Hand-over note, visit to a screening laboratory.

They run plate-handling robots and need a removable magazine that holds one column of microplates. A person fills it on the bench, carries it in one hand and pushes it into a dock. The robot then takes plates off the top. Volume: 400 a year.

**Plates.** ANSI/SLAS 1-2004 and 2-2004: 127.76 x 85.48 mm, up to 0.5 mm over or under, 14.35 mm high. They nest at a 13 mm pitch and weigh about 100 g filled. We need at least 40 in a column. Their nests are 128.3 to 128.6 by 86.1 to 86.4 mm. Every plate must drop freely, and a nominal one may have at most 0.5 mm of play a side at any height.

**Robot.** The gripper comes from above, its fingers astride one long side, and pinches the short sides. At least 70 mm of each short side must be free over the whole column. Whatever stands on the gripper's side must be narrower than a plate, with a central sight gap of 25 mm or more for its sensor.

**Dock.** It exists and stays as it is. It takes a 12 mm thick wedge, narrow end first: 151 mm long, 105 mm wide at the narrow end, each side opening at 12 degrees. Two lugs behind, 20 mm long at 76 mm centres, meet its lock. The fences are 20 mm high. Three hard points in the bed set the height. The dock leaves 2 mm above the wedge, under three ledges, 2 mm beside one flank and 4 mm at the narrow end. The magazine must take up that play. Pushing a full magazine home by hand may take 70 N at most.

**Handling.** At most 5.5 kg empty, and within 200 x 190 x 750 mm high. The carrying point must bear 300 N and suit left- and right-handed users.

**Surroundings.** 4 to 40 °C, indoors, wiped with water, mild detergent or 70% ethanol.

# The design

**What the robot, the hand and the dock ask**

Forty nested plates need 39 x 13 + 14.35 = 521 mm of guide. I make it 587 mm. That holds 45 nested plates (586.4 mm), and still 40 of a make that does not nest (574 mm).

A full column weighs about 45 N and the empty magazine about 46 N, so the hand carries some 91 N. The 300 N at the handle covers a jerk of three times that.

The hard part is accuracy at the top. The nest's limits leave a 0.3 mm band on each size, and it has to hold over a tall guide that is fixed only at its foot. The gripper rises out of the top with its fingers outside the plate, so I keep the top free of any ring.

**Two panels, not four corner rails**

Four corner rails leave the plates most open. But each rail can lean on its own, so both sizes of the opening would depend on how four pieces are set. Two panels on the long sides do better.

The window panel is a channel with a 12 mm web and two lips 7 mm high. The lips hold the plate's length, so 128.66 mm is cut into one piece. That is 0.06 mm over the nest's limit, because the powder coat takes 0.14 mm off again. The slot panel has two ribs that close the width at 86.4 mm. Between lip and rib, 79 mm of each short side stays free.

The slot panel is 122 mm wide, 2.9 mm inside the plate at each end, so the fingers pass astride it. A 38 mm slot, open at the top, gives the sensor its view.

A channel bent from sheet would be lighter to begin with, but I do not expect bends to hold a 0.3 mm band over 650 mm. Both panels are therefore milled from 6063-T6 bar.

At the top, the web and ribs have lead-ins 2.5 mm deep at 30 degrees, and the lips flare by 1.5 mm.

**Holding the top of the tower in place**

A pedestal between the panels' feet sets the 86.4 mm and carries the plates. Its height is the seat for both panels. An error of 0.05 mm over its 63 mm becomes 0.05 x 587 / 63 = 0.47 mm at the tip, and the largest plate has only 0.28 mm to spare there. The seats must therefore be parallel to 0.02 mm at the very least, which gives 0.19 mm. A 30 mm pedestal would make that 0.39 mm, and a panel leaning inward would jam the plate.

Both seats are cut in one set-up, and the panels bolt to them bare, with no powder coat in the joint. A lean of 0.19 mm and guides bowed by 0.1 mm could still use up the 0.28 mm. The guides are therefore milled straight to 0.05 mm, and steel foil at the seats corrects the lean. A tongue 128.56 mm wide fits between the lips and centres the window panel. Each panel takes six M5 screws.

The pedestal narrows from 135 mm behind the tongue to 123.9 mm, so it too is narrower than a plate on the gripper's side.

**Getting under 5.5 kg**

The empty mass is 4.71 kg: about 1.5 for each panel, 0.85 for the pedestal, 0.65 for the base and 0.2 for the rest. Three openings make that possible:

- three windows of 163 x 90 mm save 1.4 kg;
- the slot panel's hollow, behind a 5.5 mm web, saves about 1.3 kg;
- the pedestal's pocket saves 1.05 kg.

Filling in any one of them breaks the limit.

The price is stiffness. The window panel's two stiles have a second moment of about 10 400 mm⁴, so a 10 N knock at the top bends them 10 x 587³ / (3 x 69 000 x 10 400) = 0.9 mm. They spring back, but nobody should lean on the tower while the robot works.

**Taking up the dock's play**

The base is the dock's wedge with its two lugs, in 6061-T6. A plinth raises the tower to 22 mm. The window panel's corners overhang the wedge, and this carries them 2 mm over the fences.

Fixed blocks could fill the dock's gaps, but they need clearance to slide. With 0.1 mm of it at a ledge, 127 mm from the hard point that the base rocks on, the top moves 0.1 x 672 / 127 = 0.53 mm. Sprung balls need none.

Five bought plungers do this. Three on top press the base down, and two in one flank press the other flank onto its fence. Three hardened rest buttons, flush with the underside, stand on the dock's points.

At the narrow end a ball would not do. A larger one gives 15 N, and a full magazine's 18 + 11 = 29 N of friction beats that. A fixed stop, milled on the wedge, stands 3.9 mm into the 4 mm there and just lets the lock close. Its clearance can shift the tower along the dock, but not tilt it. The flank balls' 18 N is below 29 N too, so they can seat a full magazine only while it still slides in; the trial in the dock must show that they do.

With friction of 0.2, pushing a full magazine home takes:

- weight: 91 x 0.2 = 18 N;
- top balls: 27 N x 0.4 = 11 N;
- flank balls: 18 N x 0.4 = 7 N, and as much again if the near flank rubs.

That is 43 N at worst.

**Carrying it without blocking the top**

A bail over the top would be in line with the load, but it blocks the gripper. I use a bought bridge handle on the window panel's stile, with tapped holes in both stiles so that it can change sides.

Its screws reach 10 mm into the 12 mm web, so their tips stay under the guide face. They clamp steel bushes in the handle's feet. At 3 N m each gives about 3 / (0.2 x 0.005) = 3000 N, so the pair slips at 2 x 3000 x 0.2 = 1200 N.

A second handle of the same kind lies across the slot panel's foot, for pushing the magazine into the dock. Pushed at the first one, 268 mm up, an empty magazine tips at about 46 x 91 / 268 = 16 N. At the foot, 59 mm up, that takes 46 x 91 / 59 = 71 N.

**Making 400 a year**

The four metal pieces that we make are milled. The bar for the panels is roughed, released and then finished, because it moves when the windows and hollow are cut. Inside corners are round for the cutter, and edges are rounded so that the powder coat holds. The coat takes 0.14 mm off each size of the opening, leaving 128.52 x 86.26 mm.

The pedestal is anodised. The base is hard anodised with a PTFE seal, because it slides. Plungers, rest buttons, dowels, screws and handles are bought. The label is laser-cut polyester.

**Order of assembly**

1. Press the rest buttons, dowels and plungers into the base.
2. Set the pedestal on its two dowels, which are unevenly placed so that it fits one way only, and screw it from below.
3. Fit the window panel over the tongue, then the slot panel. Measure the coated opening from the pedestal up to the lead-ins. Between the lips it must be 128.45 to 128.60 mm, or the panel is rejected. Across, steel foil at the seats brings it to 86.10 to 86.40 mm.
4. Add the two handles and the label.
5. Pass a largest-plate gauge down the whole height.

**Check against the brief**

The model has neither the bail nor the filling stand asked for below, and both hold up its release.

- **Column:** met, 45 nested plates.
- **Free drop:** to be tested. At 40 °C a polystyrene plate outgrows the aluminium by about 0.12 mm along its length and 0.08 mm across. The opening's lower limits still leave the largest plate at least 128.45 - 128.26 - 0.12 = 0.07 mm along and 86.10 - 85.98 - 0.08 = 0.04 mm across.
- **Play of 0.5 mm a side:** to be tested at the tip. The opening's upper limits allow (128.60 - 127.76) / 2 = 0.42 mm and (86.40 - 85.48) / 2 = 0.46 mm. At 4 °C the plate's shrinkage adds about 0.05 and 0.03 mm, which makes 0.47 and 0.49 mm.
- **Free short sides:** met, 79 mm.
- **Gripper's side narrower than a plate:** met above the base, 122 mm at the panel, 123.9 mm at the pedestal and 121 mm at the foot handle, which stays below the plates.
- **Sight gap:** met, 38 mm, and 26 mm between the rounded corners at its very foot.
- **Dock fit and play:** to be tested on a dock. The balls take up the play that could tilt the tower, and the stop leaves 4 - 3.9 = 0.1 mm along the dock. Against a knock they hold little: the weight acts 35 mm and the far ball 130 mm from the line through two hard points, so (46 x 35 + 9 x 130) / 672 = 4 N sideways at the top lifts an empty tower off the third, and 6.5 N a full one. The laboratory has yet to say whether its lock holds the lugs down; if not, stronger top balls must be worked out within the 70 N push. The foot handle's underside is 50 mm up, and the test must also show that the lock clears it.
- **Push of 70 N:** to be tested; 43 N worked out.
- **Mass:** met, 4.71 kg.
- **Size:** met, 190 x 167 x 672 mm over stop, foot handle and flanks.
- **Filling on the bench:** missed until there is a stand, as said below.
- **Carrying in one hand:** missed until there is a bail, as said below.
- **300 N at the handle:** the joint meets it, slipping at 1200 N. The pull, 41 mm from the web's middle, falls on the handle's own stile and stresses it to about 35 MPa at the lower screw hole. Even tripled at the hole's edge that is 105 MPa, and 6063-T6 yields at 160 MPa or more. The bought handle is to be pull-tested.
- **Either hand:** met, by moving two screws; the bail asked for below is central and suits both hands.
- **Cleaning and temperature:** wiping to be tested, and so is the fit at 4 and 40 °C, worked out above. Bleach is ruled out, because it attacks the bare aluminium seats.

Some weak spots remain:

- The carrying handle is off centre, so a full magazine loads the wrist with about 91 N x 0.10 m = 9 N m. A bail locked over the top must carry it instead and keep the plates in, and come off in the dock. It has 750 - 672 = 78 mm of height and 5.5 - 4.71 = 0.79 kg to fit in, and is to be tested at 300 N. Still to be worked out is a lock that holds on the panels' tops without reaching into the guides or pulling the opening out of size.
- It must be pushed into the dock by the foot handle, never by the carrying handle, where 16 N tips an empty one.
- On the bench 5 N sideways at the top tips it, so filling needs a stand that grips the wedge. How it grips is still to be worked out. A second dock screwed to the bench would do, but that is for the laboratory to decide.
- Nothing latches the plates, so it must be carried upright.
- Plain guides also accept a plate turned half round, so the user has to watch well A1.

design.py (build123d, millimetres) builds the pieces and their assembly, and ends with product, the parts list, where each made piece names the folder of its shop programs. Its other words: bodies: what moves as one, the first standing still; joins: how the copies of a body hold; joints: a tree, each at 0 in the pose drawn; holds_by: the pair that keeps a setting, or hand, or load; loose: taken away before the rest moves; stops: copies that meet at the end of a range; followers: pushed along until they touch; order: each copy with the way it comes from, and how far; show: about six seconds of the product at work; prop: only held or worked on; carries: the load of its use; yearly: how many are made in a year; spec: the ratings, loads, sizes and flows of such a product.

FILE: design.py
from collections import namedtuple
from math import cos, radians, sin, tan

from build123d import *


# Guide opening over its whole height: an SBS nest, for plates to ANSI/SLAS 1-2004; the coat takes 0.14 off each size
NEST_L, NEST_W = 128.66, 86.4
LEAD_ANGLE, LEAD_DEPTH = 30, 2.5
LEAD_L = LEAD_DEPTH / tan(radians(LEAD_ANGLE))

# M5 socket cap screws, ISO 4762
THREAD_D, PITCH, CLEAR_D, CBORE_D = 5, 0.8, 5.5, 9.5
TAP_D = THREAD_D - PITCH
HEAD_D, HEAD_H, KEY_AF, KEY_DEPTH = 8.5, 5, 4, 2.75
TAP_DEPTH, TAP_DRILL_DEPTH = 11.5, 14
WINDOW_SCREW_L, SLOT_SCREW_L, HANDLE_SCREW_L, BASE_SCREW_L = 16, 20, 25, 20

# Both panels are drawn lying on their outer face: x up from the feet, y across, z inward
# Their guide faces must be straight to 0.05 over the length; their seats, feet and counterbore floors stay bare of coat
PANEL_L, PANEL_T = 650, 19
LEAD_X = PANEL_L - LEAD_L
CORNER_R, RIM_R = 6, 2
RELIEF_DEPTH = 0.5  # between the two feet
UPPER_SCREWS = [(51, -54), (51, 54), (47, 0), (17, 0)]
LOW_SCREW_H = 6

WINDOW_PANEL_W, WINDOW_WEB, WINDOW_RELIEF_W = 135, 12, 86
LIP_H, LIP_R = PANEL_T - WINDOW_WEB, 1
LIP_FLARE = 1.5  # lead-in on the lips' inner faces
FLARE_X = PANEL_L - LIP_FLARE / tan(radians(LEAD_ANGLE))
WINDOW_L, WINDOW_W, WINDOW_SILL, WINDOW_BAR, WINDOW_COUNT = 163, 90, 68, 30, 3
WINDOW_XS = [WINDOW_SILL + WINDOW_L / 2 + i * (WINDOW_L + WINDOW_BAR) for i in range(WINDOW_COUNT)]
WINDOW_SCREWS = UPPER_SCREWS + [(LOW_SCREW_H, side * 33.5) for side in (-1, 1)]
WINDOW_SEAT = 5.5

SLOT_PANEL_W, SLOT_WEB, SLOT_RELIEF_W, SLOT_EDGE_R = 122, 5.5, 71, 3
SLOT_W, HOLLOW_W = 38, 101
RIB_RUNOUT_X, RIB_RUNOUT_R = 75, 3  # the ribs' rounding ends above the pedestal
SLOT_SCREWS = UPPER_SCREWS + [(LOW_SCREW_H, y) for _, y in UPPER_SCREWS[:2]]
SLOT_SEAT = 9

# Pedestal: a tongue at its wide end locates the window panel by the lips
PEDESTAL_L, PEDESTAL_H, PEDESTAL_TAPER = 136, 63, 4
TONGUE_L, TONGUE_H = NEST_L - 0.1, LIP_H + 0.3
POCKET_W, POCKET_L, POCKET_R, POCKET_DEPTH = 55, 120, 12, 60  # every tapped hole stays blind
FIXING_X = 38
BASE_SCREWS = [(i * FIXING_X, j * 44) for i in (-1, 1) for j in (-1, 1)]
DOWELS = [(-FIXING_X, -20), (FIXING_X, 28)]  # uneven, so that the pedestal goes on one way only
DOWEL_D, DOWEL_L, VENT_D = 4, 16, 3  # ISO 2338 m6; it bottoms in a vented hole in the base
DOWEL_PRESS_D, DOWEL_SLIP_D, DOWEL_SLIP_DEPTH = 3.99, 4.05, 9  # reamed in the base and in the pedestal

BASE_T, BASE_H, BASE_L, BASE_END_W, BASE_ANGLE, BASE_R = 12, 22, 151, 105, 12, 5
WINDOW_FACE_X, SLOT_FACE_X = -NEST_W / 2 - WINDOW_WEB, NEST_W / 2 + PANEL_T
BASE_END_X = SLOT_FACE_X - BASE_L
PLINTH_W, PLINTH_TAPER = 124, 3
LUG_Y, LUG_L, LUG_TIP_W, LUG_ANGLE, LUG_R, LUG_ROOT_R = 38, 20, 20, 10, 3, 6
STOP_H, STOP_TIP_W, STOP_ANGLE = 3.9, 20, 45  # on the heel; it just lets the dock's lock close
BASE_SEAT = 12
OPENING_W = 63  # right through, so that the pedestal's pocket drains and can be wiped
HEEL_HOLE_D = 8
HEEL_HOLE_DEPTH = BASE_T + 2
HEEL_HOLES = [(WINDOW_FACE_X + 1, side * 48) for side in (-1, 1)]
INTERFERENCE = 0.02  # of plungers and pads in their H7 holes
HOLE_ROOM = 1  # under their shanks

# Bought press-in ball plungers take up the play in the dock: three on top press the base onto its datum pads,
# and two in the far flank press it against the dock's fence
Plunger = namedtuple("Plunger", "collar_d collar_h ball_d proud d length stroke newtons")
PLUNGER = Plunger(collar_d=8, collar_h=1.2, ball_d=4.5, proud=2.8, d=6, length=7, stroke=1.5, newtons=(6, 12))
COLLAR_RIM = 0.4
BALL_PLAY, SPRING_LEDGE, PLUNGER_FLOOR, SHANK_LEAD = 0.03, 0.3, 0.6, 0.4
TOP_PLUNGER_Y, SIDE_PLUNGER_XS = -10, (-80, 37)

# Three bought hardened rest buttons, flush with the underside, are the datums that stand on the dock's points
PAD_D, PAD_H, PAD_SHANK_D, PAD_SHANK_L, PAD_CBORE_D = 10, 2.5, PLUNGER.d, 5, 10.5
PADS = [(48, -66), (48, 66), (-70, 0)]

# The dock, a product of its own, takes the wedge heel first, between two fences and under three ramped ledges
DOCK_WALL, DOCK_H = 12, 20
DOCK_TRAVEL = 170  # from standing clear of it to home
DOCK_PRESS = PLUNGER.stroke / 2  # how far it presses the balls in
DOCK_GAP, DOCK_HEEL_GAP = PLUNGER.proud - DOCK_PRESS, 4
DOCK_END_X = BASE_END_X - DOCK_HEEL_GAP
LEDGE_W, RAMP_L, RAMP_ANGLE = 20, 5, 20
LEDGE_L = 2 * (BASE_END_X + BASE_R - DOCK_END_X)  # each is centred on its ball, and the heel's reaches the end wall
DOCK_MOUTH_X = SLOT_FACE_X - BASE_R + LEDGE_L / 2

HANDLE_PITCH, HANDLE_Y = 100, 56
HANDLE_X = WINDOW_SILL + WINDOW_L + WINDOW_BAR / 2
HANDLE_HOLES = [(HANDLE_X + i * HANDLE_PITCH / 2, j * HANDLE_Y) for j in (1, -1) for i in (-1, 1)]
FOOT_HANDLE_X = 37  # a second handle, across the slot panel's foot and clear of its corner screws, for docking
HANDLE_L, HANDLE_W, HANDLE_H, HANDLE_R = 121, 18, 35, 1.5
HANDLE_END_H, HANDLE_TOP_L, HANDLE_CORNER_R = 15, 69, 3
GAP_L, GAP_H, GAP_SIDE_H, GAP_R, GRIP_L = 83, 27.5, 17, 12, 53  # the opening for the hand
FINGER_PITCH, FINGER_H, FINGER_DEPTH = 16, 25, 1.5
HANDLE_CBORE_D, HANDLE_SEAT = 11, 15
BUSH_D, BUSH_FOOT_D, BUSH_FLANGE = 7, 13, 2  # moulded into each foot, so that the screw clamps steel

LABEL_L, LABEL_W, LABEL_R, LABEL_T, LABEL_X = 51, 26, 3, 0.2, 3.5

# The microplate that it holds: outline, height, flange and well pitch to ANSI/SLAS 1 to 4
PLATE_L, PLATE_W, PLATE_H, PLATE_R = 127.76, 85.48, 14.35, 3.2
FLANGE_H, FLANGE_W, SKIRT_WALL, NESTING = 2.41, 2, 1.3, 1.35
WELL_D, WELL_DEPTH, WELL_PITCH = 6.9, 11, 9
PLATE_GRAMS, PLATE_TRAVEL = 60, PANEL_L - PEDESTAL_H + 10
PLATE_Z = BASE_H + PEDESTAL_H

ON_FLOOR = (Align.CENTER, Align.CENTER, Align.MIN)
HANGING = (Align.CENTER, Align.CENTER, Align.MAX)
FROM_X = (Align.MIN, Align.CENTER)


def wedge_y(x):
    """Half the width of the base at x."""
    return BASE_END_W / 2 + (x - BASE_END_X) * tan(radians(BASE_ANGLE))


CORNER_PLUNGER_X = SLOT_FACE_X - BASE_R
CORNER_PLUNGER_Y = wedge_y(CORNER_PLUNGER_X) - BASE_R / cos(radians(BASE_ANGLE))
TOP_PLUNGERS = [(CORNER_PLUNGER_X, -CORNER_PLUNGER_Y), (CORNER_PLUNGER_X, CORNER_PLUNGER_Y), (BASE_END_X + BASE_R, TOP_PLUNGER_Y)]
SIDE_WAY = (-sin(radians(BASE_ANGLE)), cos(radians(BASE_ANGLE)), 0)
SIDE_SEATS = [Plane((x, wedge_y(x), BASE_T / 2), z_dir=SIDE_WAY) for x in SIDE_PLUNGER_XS]
PLUNGER_SEATS = [Plane((x, y, BASE_T)) for x, y in TOP_PLUNGERS] + SIDE_SEATS


def panel_outline(width, relief_w):
    with BuildSketch() as outline:
        Rectangle(PANEL_L, width, align=FROM_X)
        with Locations((RELIEF_DEPTH - CORNER_R, 0)):
            SlotOverall(relief_w + CORNER_R, 2 * CORNER_R, rotation=90, mode=Mode.SUBTRACT)
    return outline.sketch


def open_top(width):
    """The outline of a hollow that starts level with the pedestal's top and runs out at the panel's top."""
    with BuildSketch() as outline:
        with Locations((PEDESTAL_H, 0)):
            RectangleRounded(PANEL_L - PEDESTAL_H + 3 * CORNER_R, width, CORNER_R, align=FROM_X)
    return outline.sketch


def window_outline():
    with BuildSketch() as outline:
        RectangleRounded(WINDOW_L, WINDOW_W, CORNER_R)
    return outline.sketch


def make_window_panel():
    with BuildPart() as panel:
        extrude(panel_outline(WINDOW_PANEL_W, WINDOW_RELIEF_W), PANEL_T)
        fillet(panel.edges().filter_by(Axis.X).group_by(Axis.Z)[0], RIM_R)
        fillet(panel.edges().filter_by(Axis.X).group_by(Axis.Z)[-1], LIP_R)
        # Channel; at the top the lips flare, and the web's lead-in runs from lip to lip
        with BuildPart(mode=Mode.SUBTRACT):
            with BuildSketch():
                Polygon((0, 0), (PANEL_L, 0), (PANEL_L, NEST_L / 2 + LIP_FLARE), (FLARE_X, NEST_L / 2), (0, NEST_L / 2), align=None)
                mirror(about=Plane.XZ)
            extrude(amount=PANEL_T)
            with BuildSketch(Plane.XZ):
                Polygon((0, 0), (PANEL_L, 0), (PANEL_L, WINDOW_WEB - LEAD_DEPTH), (LEAD_X, WINDOW_WEB), (0, WINDOW_WEB), align=None)
            extrude(amount=WINDOW_PANEL_W, both=True, mode=Mode.SUBTRACT)
        # Windows, rounded on both sides
        with BuildSketch():
            with Locations([(x, 0) for x in WINDOW_XS]):
                add(window_outline())
        extrude(amount=WINDOW_WEB, mode=Mode.SUBTRACT)
        fillet([edge for face in panel.faces().filter_by(Plane.XY) for rim in face.inner_wires() for edge in rim.edges()], RIM_R)
        with Locations([Pos(x, y) * Rot(X=180) for x, y in WINDOW_SCREWS]):
            CounterBoreHole(CLEAR_D / 2, CBORE_D / 2, WINDOW_SEAT)
        with Locations(HANDLE_HOLES):
            Hole(THREAD_D / 2)
    return panel.part


def make_slot_panel():
    with BuildPart() as panel:
        extrude(panel_outline(SLOT_PANEL_W, SLOT_RELIEF_W), PANEL_T)
        fillet(panel.edges().filter_by(Axis.X).group_by(Axis.Z)[0], SLOT_EDGE_R)
        extrude(open_top(SLOT_W), PANEL_T, mode=Mode.SUBTRACT)
        outer_edges = panel.faces().sort_by(Axis.Z)[0].edges()
        fillet(outer_edges.filter_by(lambda e: e.center().X > PEDESTAL_H / 2 and abs(e.center().Y) < SLOT_W / 2 + RIM_R), RIM_R)
        # Hollow between the two guide ribs
        extrude(Pos(Z=SLOT_WEB) * open_top(HOLLOW_W), PANEL_T, mode=Mode.SUBTRACT)
        # Lead-in on the ribs
        with BuildSketch(Plane.XZ):
            Polygon((LEAD_X, PANEL_T), (PANEL_L, PANEL_T - LEAD_DEPTH), (PANEL_L, PANEL_T), align=None)
        extrude(amount=SLOT_PANEL_W, both=True, mode=Mode.SUBTRACT)
        # The ribs' edges are rounded above the pedestal
        for edge_y, way in ((SLOT_PANEL_W / 2, 1), (HOLLOW_W / 2, -1), (-HOLLOW_W / 2, 1), (-SLOT_PANEL_W / 2, -1)):
            runout = Plane((RIB_RUNOUT_X, edge_y + way * RIB_RUNOUT_R, PANEL_T), x_dir=(0, -way, 0), z_dir=(-way, 0, 0))
            with BuildSketch(runout) as cove:
                Rectangle(RIB_RUNOUT_R + RIM_R, RIM_R, align=(Align.MIN, Align.MAX))
                with Locations((RIB_RUNOUT_R + RIM_R, -RIM_R)):
                    Circle(RIM_R, mode=Mode.SUBTRACT)
            extrude(amount=PANEL_L, dir=(1, 0, 0), mode=Mode.SUBTRACT)
            revolve(cove.sketch, Axis(runout.origin, (0, 0, way)), -90, mode=Mode.SUBTRACT)
        with Locations([Pos(x, y) * Rot(X=180) for x, y in SLOT_SCREWS]):
            CounterBoreHole(CLEAR_D / 2, CBORE_D / 2, SLOT_SEAT)
        with Locations([(FOOT_HANDLE_X, side * HANDLE_PITCH / 2) for side in (-1, 1)]):
            Hole(THREAD_D / 2)
    return panel.part


def pedestal_outline():
    """As wide as each panel at its end, and so narrower than a plate at the slot panel."""
    with BuildSketch() as outline:
        Trapezoid(PEDESTAL_L, NEST_W, 90 - PEDESTAL_TAPER, rotation=-90)
    return outline.sketch


def pocket_outline(width):
    with BuildSketch() as outline:
        RectangleRounded(width, POCKET_L, POCKET_R)
    return outline.sketch


def make_pedestal():
    with BuildPart() as pedestal:
        extrude(pedestal_outline(), PEDESTAL_H)
        # Rebates for the window panel's lips
        with Locations([(-NEST_W / 2, side * (TONGUE_L / 2 + TONGUE_H / 2)) for side in (-1, 1)]):
            Box(2 * TONGUE_H, TONGUE_H, PEDESTAL_H, align=ON_FLOOR, mode=Mode.SUBTRACT)
        extrude(pocket_outline(POCKET_W), POCKET_DEPTH, mode=Mode.SUBTRACT)
        tapped = [Pos(-NEST_W / 2, y, z) * Rot(Y=90) for z, y in WINDOW_SCREWS]
        tapped += [Pos(NEST_W / 2, y, z) * Rot(Y=-90) for z, y in SLOT_SCREWS]
        with Locations(tapped + [Pos(x, y) for x, y in BASE_SCREWS]):
            Cylinder(THREAD_D / 2, TAP_DEPTH, align=ON_FLOOR, mode=Mode.SUBTRACT)
            Cylinder(TAP_D / 2, TAP_DRILL_DEPTH, align=ON_FLOOR, mode=Mode.SUBTRACT)
        with Locations(DOWELS):
            Cylinder(DOWEL_SLIP_D / 2, DOWEL_SLIP_DEPTH, align=ON_FLOOR, mode=Mode.SUBTRACT)
    return pedestal.part


def base_outline():
    with BuildSketch() as outline:
        with Locations((BASE_END_X + BASE_L / 2, 0)):
            Trapezoid(2 * wedge_y(SLOT_FACE_X), BASE_L, 90 - BASE_ANGLE, rotation=90)
        fillet(outline.vertices(), BASE_R)
        with Locations([(SLOT_FACE_X + LUG_L / 2, side * LUG_Y) for side in (-1, 1)]):
            Trapezoid(LUG_TIP_W + 2 * LUG_L * tan(radians(LUG_ANGLE)), LUG_L, 90 - LUG_ANGLE, rotation=-90)
        roots = outline.vertices().filter_by(lambda v: abs(v.Y) < LUG_Y + LUG_TIP_W).group_by(Axis.X)[-2]
        fillet(roots, LUG_ROOT_R)
        fillet(outline.vertices().group_by(Axis.X)[-1], LUG_R)
        with Locations((BASE_END_X - STOP_H / 2, 0)):
            Trapezoid(STOP_TIP_W + 2 * STOP_H * tan(radians(STOP_ANGLE)), STOP_H, 90 - STOP_ANGLE, rotation=90)
        fillet(outline.vertices().filter_by(lambda v: v.X < BASE_END_X + STOP_H and abs(v.Y) < STOP_TIP_W), BASE_R)
    return outline.sketch


def plinth_outline():
    """Follows the pedestal's sides; the wedge cuts off its two wide corners."""
    length = SLOT_FACE_X - WINDOW_FACE_X
    with BuildSketch() as outline:
        with Locations((WINDOW_FACE_X + length / 2, 0)):
            Trapezoid(PLINTH_W + 2 * length * tan(radians(PLINTH_TAPER)), length, 90 - PLINTH_TAPER, rotation=-90)
        fillet(outline.vertices().group_by(Axis.X)[-1], BASE_R)
        add(base_outline(), mode=Mode.INTERSECT)
    return outline.sketch


def make_base():
    with BuildPart() as base:
        extrude(base_outline(), BASE_T)
        extrude(plinth_outline(), BASE_H)
        extrude(pocket_outline(OPENING_W), BASE_H, mode=Mode.SUBTRACT)
        with Locations([Pos(x, y) * Rot(X=180) for x, y in BASE_SCREWS]):
            CounterBoreHole(CLEAR_D / 2, CBORE_D / 2, BASE_SEAT)
        with Locations([Pos(x, y) * Rot(X=180) for x, y in PADS]):
            CounterBoreHole(PAD_SHANK_D / 2, PAD_CBORE_D / 2, PAD_H, PAD_H + PAD_SHANK_L + HOLE_ROOM)
        with Locations([(x, y, BASE_H) for x, y in DOWELS]):
            CounterBoreHole(VENT_D / 2, DOWEL_PRESS_D / 2, DOWEL_L / 2)
        # Two holes from below open at the plinth's foot
        with Locations(HEEL_HOLES):
            Cylinder(HEEL_HOLE_D / 2, HEEL_HOLE_DEPTH, align=ON_FLOOR, mode=Mode.SUBTRACT)
        with Locations(PLUNGER_SEATS):
            Cylinder(PLUNGER.d / 2, PLUNGER.length + HOLE_ROOM, align=HANGING, mode=Mode.SUBTRACT)
    return base.part


def make_plunger_body(size):
    # The spring in the bore under the ball belongs to the bought unit and is not drawn
    with BuildPart() as body:
        Cylinder((size.d + INTERFERENCE) / 2, size.length, align=HANGING)
        chamfer(body.edges().sort_by(Axis.Z)[0], SHANK_LEAD)
        Cylinder(size.collar_d / 2, COLLAR_RIM, align=ON_FLOOR)
        with Locations((0, 0, COLLAR_RIM)):
            Cone(size.collar_d / 2, size.ball_d / 2 + BALL_PLAY, size.collar_h - COLLAR_RIM, align=ON_FLOOR)
        with BuildSketch(Plane.XZ):
            with Locations((0, size.proud - (size.ball_d + size.stroke) / 2)):
                SlotCenterToCenter(size.stroke, size.ball_d + BALL_PLAY, rotation=90)
            split(bisect_by=Plane.YZ)
        revolve(axis=Axis.Z, mode=Mode.SUBTRACT)
        Cylinder(size.ball_d / 2 - SPRING_LEDGE, size.length - PLUNGER_FLOOR, align=HANGING, mode=Mode.SUBTRACT)
    return body.part


def make_plunger_ball(size):
    with BuildPart() as ball:
        with Locations((0, 0, size.proud)):
            Sphere(size.ball_d / 2, align=HANGING)
    return ball.part


def make_datum_pad():
    with BuildPart() as pad:
        Cylinder(PAD_D / 2, PAD_H, align=ON_FLOOR)
        Cylinder((PAD_SHANK_D + INTERFERENCE) / 2, PAD_H + PAD_SHANK_L, align=ON_FLOOR)
        ends = pad.edges().filter_by(GeomType.CIRCLE).sort_by(Axis.Z)
        chamfer([ends[0], ends[-1]], SHANK_LEAD)
    return pad.part


def make_label():
    with BuildPart() as label:
        with BuildSketch():
            RectangleRounded(LABEL_L, LABEL_W, LABEL_R)
        extrude(amount=LABEL_T)
    return label.part


def make_handle_bush():
    with BuildPart() as bush:
        Cylinder(BUSH_FOOT_D / 2, BUSH_FLANGE, align=ON_FLOOR)
        Cylinder(BUSH_D / 2, HANDLE_SEAT, align=ON_FLOOR)
        with Locations((0, 0, HANDLE_SEAT)):
            Cylinder(HEAD_D / 2, BUSH_FLANGE, align=HANGING)
        Hole(CLEAR_D / 2)
    return bush.part


def make_handle():
    with BuildPart() as handle:
        with BuildSketch(Plane.XZ) as side:
            with BuildLine():
                Polyline(
                    (0, FINGER_H), (0, HANDLE_H), (HANDLE_TOP_L / 2, HANDLE_H), (HANDLE_L / 2, HANDLE_END_H), (HANDLE_L / 2, 0),
                    (GAP_L / 2, 0), (GAP_L / 2, GAP_SIDE_H), (GRIP_L / 2, GAP_H), (FINGER_PITCH, FINGER_H),
                )
                SagittaArc((FINGER_PITCH, FINGER_H), (0, FINGER_H), -FINGER_DEPTH)
            make_face()
            mirror(about=Plane.YZ)
            fillet(side.vertices().filter_by(lambda v: round(v.Y, 1) in (GAP_SIDE_H, GAP_H)), GAP_R)
            fillet(side.vertices().filter_by(lambda v: round(v.Y, 1) in (FINGER_H, HANDLE_END_H, HANDLE_H)), HANDLE_CORNER_R)
        extrude(amount=HANDLE_W / 2, both=True)
        fillet(handle.faces().filter_by(Plane.XZ).edges().filter_by_position(Axis.Z, HANDLE_R, HANDLE_H), HANDLE_R)
        with Locations([(i * HANDLE_PITCH / 2, 0, HANDLE_H) for i in (-1, 1)]):
            CounterBoreHole(CLEAR_D / 2, HANDLE_CBORE_D / 2, HANDLE_H - HANDLE_SEAT)
        with Locations([(i * HANDLE_PITCH / 2, 0) for i in (-1, 1)]):
            add(make_handle_bush(), mode=Mode.SUBTRACT)
    return handle.part


def make_screw(length):
    with BuildPart() as screw:
        Cylinder(HEAD_D / 2, HEAD_H, align=ON_FLOOR)
        chamfer(screw.edges().sort_by(Axis.Z)[-1], PITCH / 2)
        with Locations((0, 0, -length)):
            Cylinder(THREAD_D / 2, length, align=ON_FLOOR)
        chamfer(screw.edges().sort_by(Axis.Z)[0], 0.75 * PITCH)
        with BuildSketch(Plane.XY.offset(HEAD_H)):
            RegularPolygon(KEY_AF / 2, 6, major_radius=False)
        extrude(amount=-KEY_DEPTH, mode=Mode.SUBTRACT)
    return screw.part


def make_dowel():
    with BuildPart() as dowel:
        Cylinder(DOWEL_D / 2, DOWEL_L, align=ON_FLOOR)
        chamfer(dowel.edges().filter_by(GeomType.CIRCLE), DOWEL_D / 10)
    return dowel.part


def make_microplate():
    with BuildPart() as plate:
        for inset, height, mode in ((0, FLANGE_H, Mode.ADD), (FLANGE_W, PLATE_H, Mode.ADD), (SKIRT_WALL, NESTING, Mode.SUBTRACT)):
            with BuildSketch():
                RectangleRounded(PLATE_W - 2 * inset, PLATE_L - 2 * inset, PLATE_R - inset)
            extrude(amount=height, mode=mode)
        with BuildSketch(Plane.XY.offset(PLATE_H)):
            with GridLocations(WELL_PITCH, WELL_PITCH, 8, 12):
                Circle(WELL_D / 2)
        extrude(amount=-WELL_DEPTH, mode=Mode.SUBTRACT)
    return plate.part


def dock_outline(wall):
    """Lies on the wedge's near flank, and stands off its far flank by the pressed plungers and off its heel by the gap there."""
    near = [(x, -wedge_y(x) - wall) for x in (DOCK_END_X - wall, DOCK_MOUTH_X)]
    far = [(x, DOCK_GAP / cos(radians(BASE_ANGLE)) - y) for x, y in reversed(near)]
    with BuildSketch() as outline:
        Polygon(*near, *far, align=None)
        fillet(outline.vertices().group_by(Axis.X)[0], BASE_R + wall)
    return outline.sketch


def make_dock():
    with BuildPart() as dock:
        with Locations([(x, y, DOCK_H) for x, y in TOP_PLUNGERS]):
            Box(LEDGE_L, LEDGE_W, DOCK_H - BASE_T - DOCK_GAP, align=HANGING)
        for ledge in dock.solids():
            underside = ledge.faces().sort_by(Axis.Z)[0]
            chamfer(underside.edges().sort_by(Axis.X)[-1], RAMP_L, angle=RAMP_ANGLE, reference=underside)
        with BuildSketch():
            add(dock_outline(DOCK_WALL))
            add(dock_outline(0), mode=Mode.SUBTRACT)
        extrude(amount=DOCK_H)
    return dock.part


if __name__ == "__main__":
    window_side = Plane((WINDOW_FACE_X, 0, BASE_H), x_dir=(0, 0, 1), z_dir=(1, 0, 0)).location
    slot_side = Plane((SLOT_FACE_X, 0, BASE_H), x_dir=(0, 0, 1), z_dir=(-1, 0, 0)).location
    near_side = Pos(-NEST_W / 2, -PEDESTAL_L / 2, BASE_H) * Rot(Z=PEDESTAL_TAPER) * Rot(X=90)
    flip = Rot(X=180)
    handle_seats = [window_side * Pos(HANDLE_X, HANDLE_Y) * flip, slot_side * Pos(X=FOOT_HANDLE_X) * Rot(Z=90) * flip]
    body, ball = make_plunger_body(PLUNGER), make_plunger_ball(PLUNGER)
    pad, dowel, handle, bush = make_datum_pad(), make_dowel(), make_handle(), make_handle_bush()
    screws = {length: make_screw(length) for length in (WINDOW_SCREW_L, SLOT_SCREW_L, HANDLE_SCREW_L, BASE_SCREW_L)}
    assembly = Compound(children=[
        Location() * make_base(),  # Base-1
        *[Pos(x, y) * pad for x, y in PADS],  # Datum pad
        *[seat.location * body for seat in PLUNGER_SEATS],  # Plunger body
        *[seat.location * ball for seat in PLUNGER_SEATS],  # Plunger ball
        *[Pos(x, y, BASE_H - DOWEL_L / 2) * dowel for x, y in DOWELS],  # Dowel
        Pos(Z=BASE_H) * make_pedestal(),  # Pedestal-1
        *[Pos(x, y, BASE_SEAT) * flip * screws[BASE_SCREW_L] for x, y in BASE_SCREWS],  # Base screw
        window_side * make_window_panel(),  # Window panel-1
        *[window_side * Pos(x, y, WINDOW_SEAT) * flip * screws[WINDOW_SCREW_L] for x, y in WINDOW_SCREWS],  # Window panel screw
        slot_side * make_slot_panel(),  # Slot panel-1
        *[slot_side * Pos(x, y, SLOT_SEAT) * flip * screws[SLOT_SCREW_L] for x, y in SLOT_SCREWS],  # Slot panel screw
        *[seat * handle for seat in handle_seats],  # Handle
        *[seat * Pos(X=i * HANDLE_PITCH / 2) * bush for seat in handle_seats for i in (-1, 1)],  # Handle bush
        *[seat * Pos(i * HANDLE_PITCH / 2, 0, HANDLE_SEAT) * screws[HANDLE_SCREW_L] for seat in handle_seats for i in (-1, 1)],  # Handle screw
        near_side * Pos(NEST_W / 2 + LABEL_X, PEDESTAL_H / 2) * make_label(),  # Label-1
        Pos(Z=PLATE_Z) * make_microplate(),  # Microplate-1
        Pos(X=-DOCK_TRAVEL) * make_dock(),  # Stack dock-1
    ])


STACK_GRAMS = 4710  # empty
STACK_N, PLATE_N, COLUMN_N = 47, 0.6, 45  # weights: the stack with one plate, one plate, 45 filled plates
HANDLE_GRIP = [WINDOW_FACE_X - HANDLE_H, -HANDLE_Y, BASE_H + HANDLE_X]
PLATE_GRIP = [0, FLANGE_W - PLATE_L / 2, PLATE_Z + PLATE_H / 2]
FOOT_GRIP = [SLOT_FACE_X + HANDLE_H, 0, BASE_H + FOOT_HANDLE_X]
GUIDES = [["Microplate-1", "Window panel-1"], ["Microplate-1", "Slot panel-1"]]


def copies(piece, first, last):
    return [f"{piece}-{n}" for n in range(first, last + 1)]


def stainless_screw(length):
    # Each screw is set to 3 N m with medium threadlocker, which is not listed as a join
    return {"bought": f"ISO4762 M{THREAD_D}x{length}", "material": "stainless steel 304", "finish": "stainless steel"}


def plunger_part(size, material):
    name = f"press-in spring ball plunger with collar, {size.d} x {size.length}, stroke {size.stroke}, {size.newtons[0]} to {size.newtons[1]} N"
    return {"bought": name, "material": material, "finish": "stainless steel"}


HANDLE = "bridge handle with finger grip and moulded-in stainless bushes, M5 at 100 mm, 1000 N"
BODIES = copies("Plunger body", 1, 5)
BALLS = copies("Plunger ball", 1, 5)
PLUNGERS = list(zip(BODIES, BALLS, PLUNGER_SEATS))
DOCK_CONTACTS = [*BALLS, ["Base-1", "Stack dock-1"], "weight"]
# The hand's force on the empty stack: mm short of home, N
PUSH_IN = [(DOCK_TRAVEL, 9), (6.5, 9), (6.4, 24), (4.8, 30), (4, 20), (3.6, 25), (0.6, 27), (0, 27)]
DRAW_OUT = [(0, 20), (4, 20), (4.8, 10), (6.5, 9), (DOCK_TRAVEL, 9)]

product = {
    "name": "Microplate stack, 45 plates",  # nested at a pitch of 13; 41 at their full height
    "yearly": 400,
    "pieces": {
        "Base": {"folder": "base", "material": "aluminium 6061-T6", "finish": "black anodised"},  # hard, and sealed with PTFE
        "Datum pad": {"bought": f"press-in rest button {PAD_D} x {PAD_H}, shank {PAD_SHANK_D}, hardened 57 HRC and ground", "material": "stainless steel 440C", "finish": "stainless steel"},
        "Plunger body": plunger_part(PLUNGER, "stainless steel 303"),
        "Plunger ball": plunger_part(PLUNGER, "stainless steel 440C"),
        "Pedestal": {"folder": "pedestal", "material": "aluminium 6061-T6", "finish": "black anodised"},
        "Window panel": {"folder": "window_panel", "material": "aluminium 6063-T6", "finish": "white paint"},  # powder coat
        "Slot panel": {"folder": "slot_panel", "material": "aluminium 6063-T6", "finish": "white paint"},  # powder coat
        "Label": {"folder": "label", "material": "PET", "finish": "white plastic"},
        "Handle": {"bought": HANDLE, "material": "PA6-GF30", "finish": "black plastic", "grams": 38},
        "Handle bush": {"bought": HANDLE, "material": "stainless steel 303", "finish": "stainless steel"},
        "Dowel": {"bought": f"ISO2338 {DOWEL_D}x{DOWEL_L}", "material": "stainless steel 304"},
        "Base screw": stainless_screw(BASE_SCREW_L),
        "Window panel screw": stainless_screw(WINDOW_SCREW_L),
        "Slot panel screw": stainless_screw(SLOT_SCREW_L),
        "Handle screw": stainless_screw(HANDLE_SCREW_L),
        "Microplate": {"bought": "96-well microplate, ANSI/SLAS", "material": "PS medical", "finish": "clear", "grams": PLATE_GRAMS, "prop": True},
        "Stack dock": {"bought": "the maker's single stack dock", "material": "aluminium 6061-T6", "finish": "black anodised", "prop": True},
    },
    "bodies": {"stack": ["Base-1"], "plate": ["Microplate-1"], "dock": ["Stack dock-1"], **{f"ball {n}": [ball] for n, ball in enumerate(BALLS, 1)}},
    "joins": [
        *[[copy, "Base-1", "press"] for copy in BODIES + copies("Datum pad", 1, 3) + copies("Dowel", 1, 2)],
        ["Label-1", "Pedestal-1", "glue"],  # its own adhesive backing
    ],
    "joints": [
        # A plate also has 0.8 by 0.8 of play between the coated guides
        {"name": "plate", "type": "slide", "on": "stack", "moves": "plate", "at": [0, 0, PLATE_Z], "axis": [0, 0, 1], "range": [0, PLATE_TRAVEL], "loose": True},
        # In use the dock is bolted down and the stack slides into it; this is that move as seen from the stack
        {"name": "dock", "type": "slide", "on": "stack", "moves": "dock", "at": [BASE_END_X - STOP_H, 0, BASE_T / 2], "axis": [1, 0, 0], "range": [0, DOCK_TRAVEL], "loose": True},
        *[{"name": f"plunger {n}", "type": "slide", "on": "stack", "moves": f"ball {n}", "at": list(seat.origin), "axis": list(-seat.z_dir), "range": [0, PLUNGER.stroke], "holds_by": [ball, body]}
          for n, (body, ball, seat) in enumerate(PLUNGERS, 1)],
    ],
    "stops": [
        {"joint": "plate", "at": 0, "between": ["Microplate-1", "Pedestal-1"]},
        {"joint": "dock", "at": DOCK_TRAVEL, "between": ["Stack dock-1", "Base-1"]},
    ],
    "followers": [{"joint": f"plunger {n}", "between": [ball, "Stack dock-1"], "toward": -1} for n, ball in enumerate(BALLS, 1)],
    "order": [
        {"put": ["Base-1"]},
        {"put": copies("Datum pad", 1, 3), "from": [0, 0, -1], "travel": 20},
        {"put": copies("Dowel", 1, 2), "from": [0, 0, 1], "travel": 20},
        *[{"put": [body, ball], "from": list(seat.z_dir), "travel": 20} for body, ball, seat in PLUNGERS],
        {"put": ["Pedestal-1"], "from": [0, 0, 1], "travel": 30},
        {"put": copies("Base screw", 1, 4), "from": [0, 0, -1], "travel": 40},
        {"put": ["Window panel-1"], "from": [-1, 0, 0], "travel": 60},
        {"put": copies("Window panel screw", 1, 6), "from": [-1, 0, 0], "travel": 40},
        {"put": ["Slot panel-1"], "from": [1, 0, 0], "travel": 60},
        {"put": copies("Slot panel screw", 1, 6), "from": [1, 0, 0], "travel": 40},
        {"put": ["Handle-1", *copies("Handle bush", 1, 2)], "from": [-1, 0, 0], "travel": 40},
        {"put": copies("Handle screw", 1, 2), "from": [-1, 0, 0], "travel": 50},
        {"put": ["Handle-2", *copies("Handle bush", 3, 4)], "from": [1, 0, 0], "travel": 40},
        {"put": copies("Handle screw", 3, 4), "from": [1, 0, 0], "travel": 50},
        {"put": ["Label-1"], "from": [0, -1, 0], "travel": 30},
        {"put": ["Microplate-1"], "from": [0, 0, 1], "travel": PLATE_TRAVEL},
        {"put": ["Stack dock-1"], "from": [-1, 0, 0], "travel": 30},
    ],
    "show": [
        {"move": {"dock": DOCK_TRAVEL}, "seconds": 1},
        {"move": {"plate": PLATE_TRAVEL}, "seconds": 2},
        {"move": {"plate": 0}, "seconds": 2},
        {"move": {"dock": 0}, "seconds": 1},
    ],
    "carries": [{"on": ["Pedestal-1"], "newtons": COLUMN_N}],
    "spec": {
        "size": [190, 167, BASE_H + PANEL_L],
        "grams": STACK_GRAMS,
        "mates": [["Pedestal-1", "SBS nest"], ["Microplate-1", "SBS plate"]],
        "meets": ["water", "ethanol"],
        "range_c": [4, 40],
        "drop_mm": 500,
        "loads": [{"on": "Handle-1", "newtons": 300, "way": [0, 0, 1], "at": HANDLE_GRIP}],
        "acts": [
            {"act": "lower a plate into the stack", "joint": "plate", "from": PLATE_TRAVEL, "to": 0, "grip": "Microplate-1", "at": PLATE_GRIP, "hold": "Base-1",
             "by": GUIDES, "curve": [[PLATE_TRAVEL, -PLATE_N], [0, -PLATE_N]], "source": "worked"},
            # The bench is only what it stands on, and a full stack takes about 90 N
            {"act": "lift", "mate": "bench", "grip": "Handle-1", "at": HANDLE_GRIP,
             "by": ["weight"], "curve": [[0, 0], [1, STACK_N], [100, STACK_N]], "source": "worked"},
            {"act": "push into the dock", "joint": "dock", "from": 0, "to": DOCK_TRAVEL, "grip": "Handle-2", "at": FOOT_GRIP, "hold": "Stack dock-1",
             "by": DOCK_CONTACTS, "curve": [[DOCK_TRAVEL - short, newtons] for short, newtons in PUSH_IN], "source": "worked"},
            {"act": "press the plunger's ball in, as docking does", "joint": "plunger 1", "from": 0, "to": PLUNGER.stroke, "grip": BALLS[0], "at": list(PLUNGER_SEATS[0].origin + PLUNGER_SEATS[0].z_dir * PLUNGER.proud),
             "hold": "Base-1", "by": ["the spring inside the bought unit"], "curve": [[0, PLUNGER.newtons[0]], [PLUNGER.stroke, PLUNGER.newtons[1]]], "source": "the usual rating of its size"},
            {"act": "take the top plate out", "joint": "plate", "from": 0, "to": PLATE_TRAVEL, "grip": "Microplate-1", "at": PLATE_GRIP, "hold": "Base-1",
             "by": GUIDES, "curve": [[0, PLATE_N], [PLATE_TRAVEL, PLATE_N]], "source": "worked"},
            {"act": "draw out of the released dock", "joint": "dock", "from": DOCK_TRAVEL, "to": 0, "grip": "Handle-2", "at": FOOT_GRIP, "hold": "Stack dock-1",
             "by": DOCK_CONTACTS, "curve": [[DOCK_TRAVEL - short, newtons] for short, newtons in DRAW_OUT], "source": "worked"},
        ],
    },
}
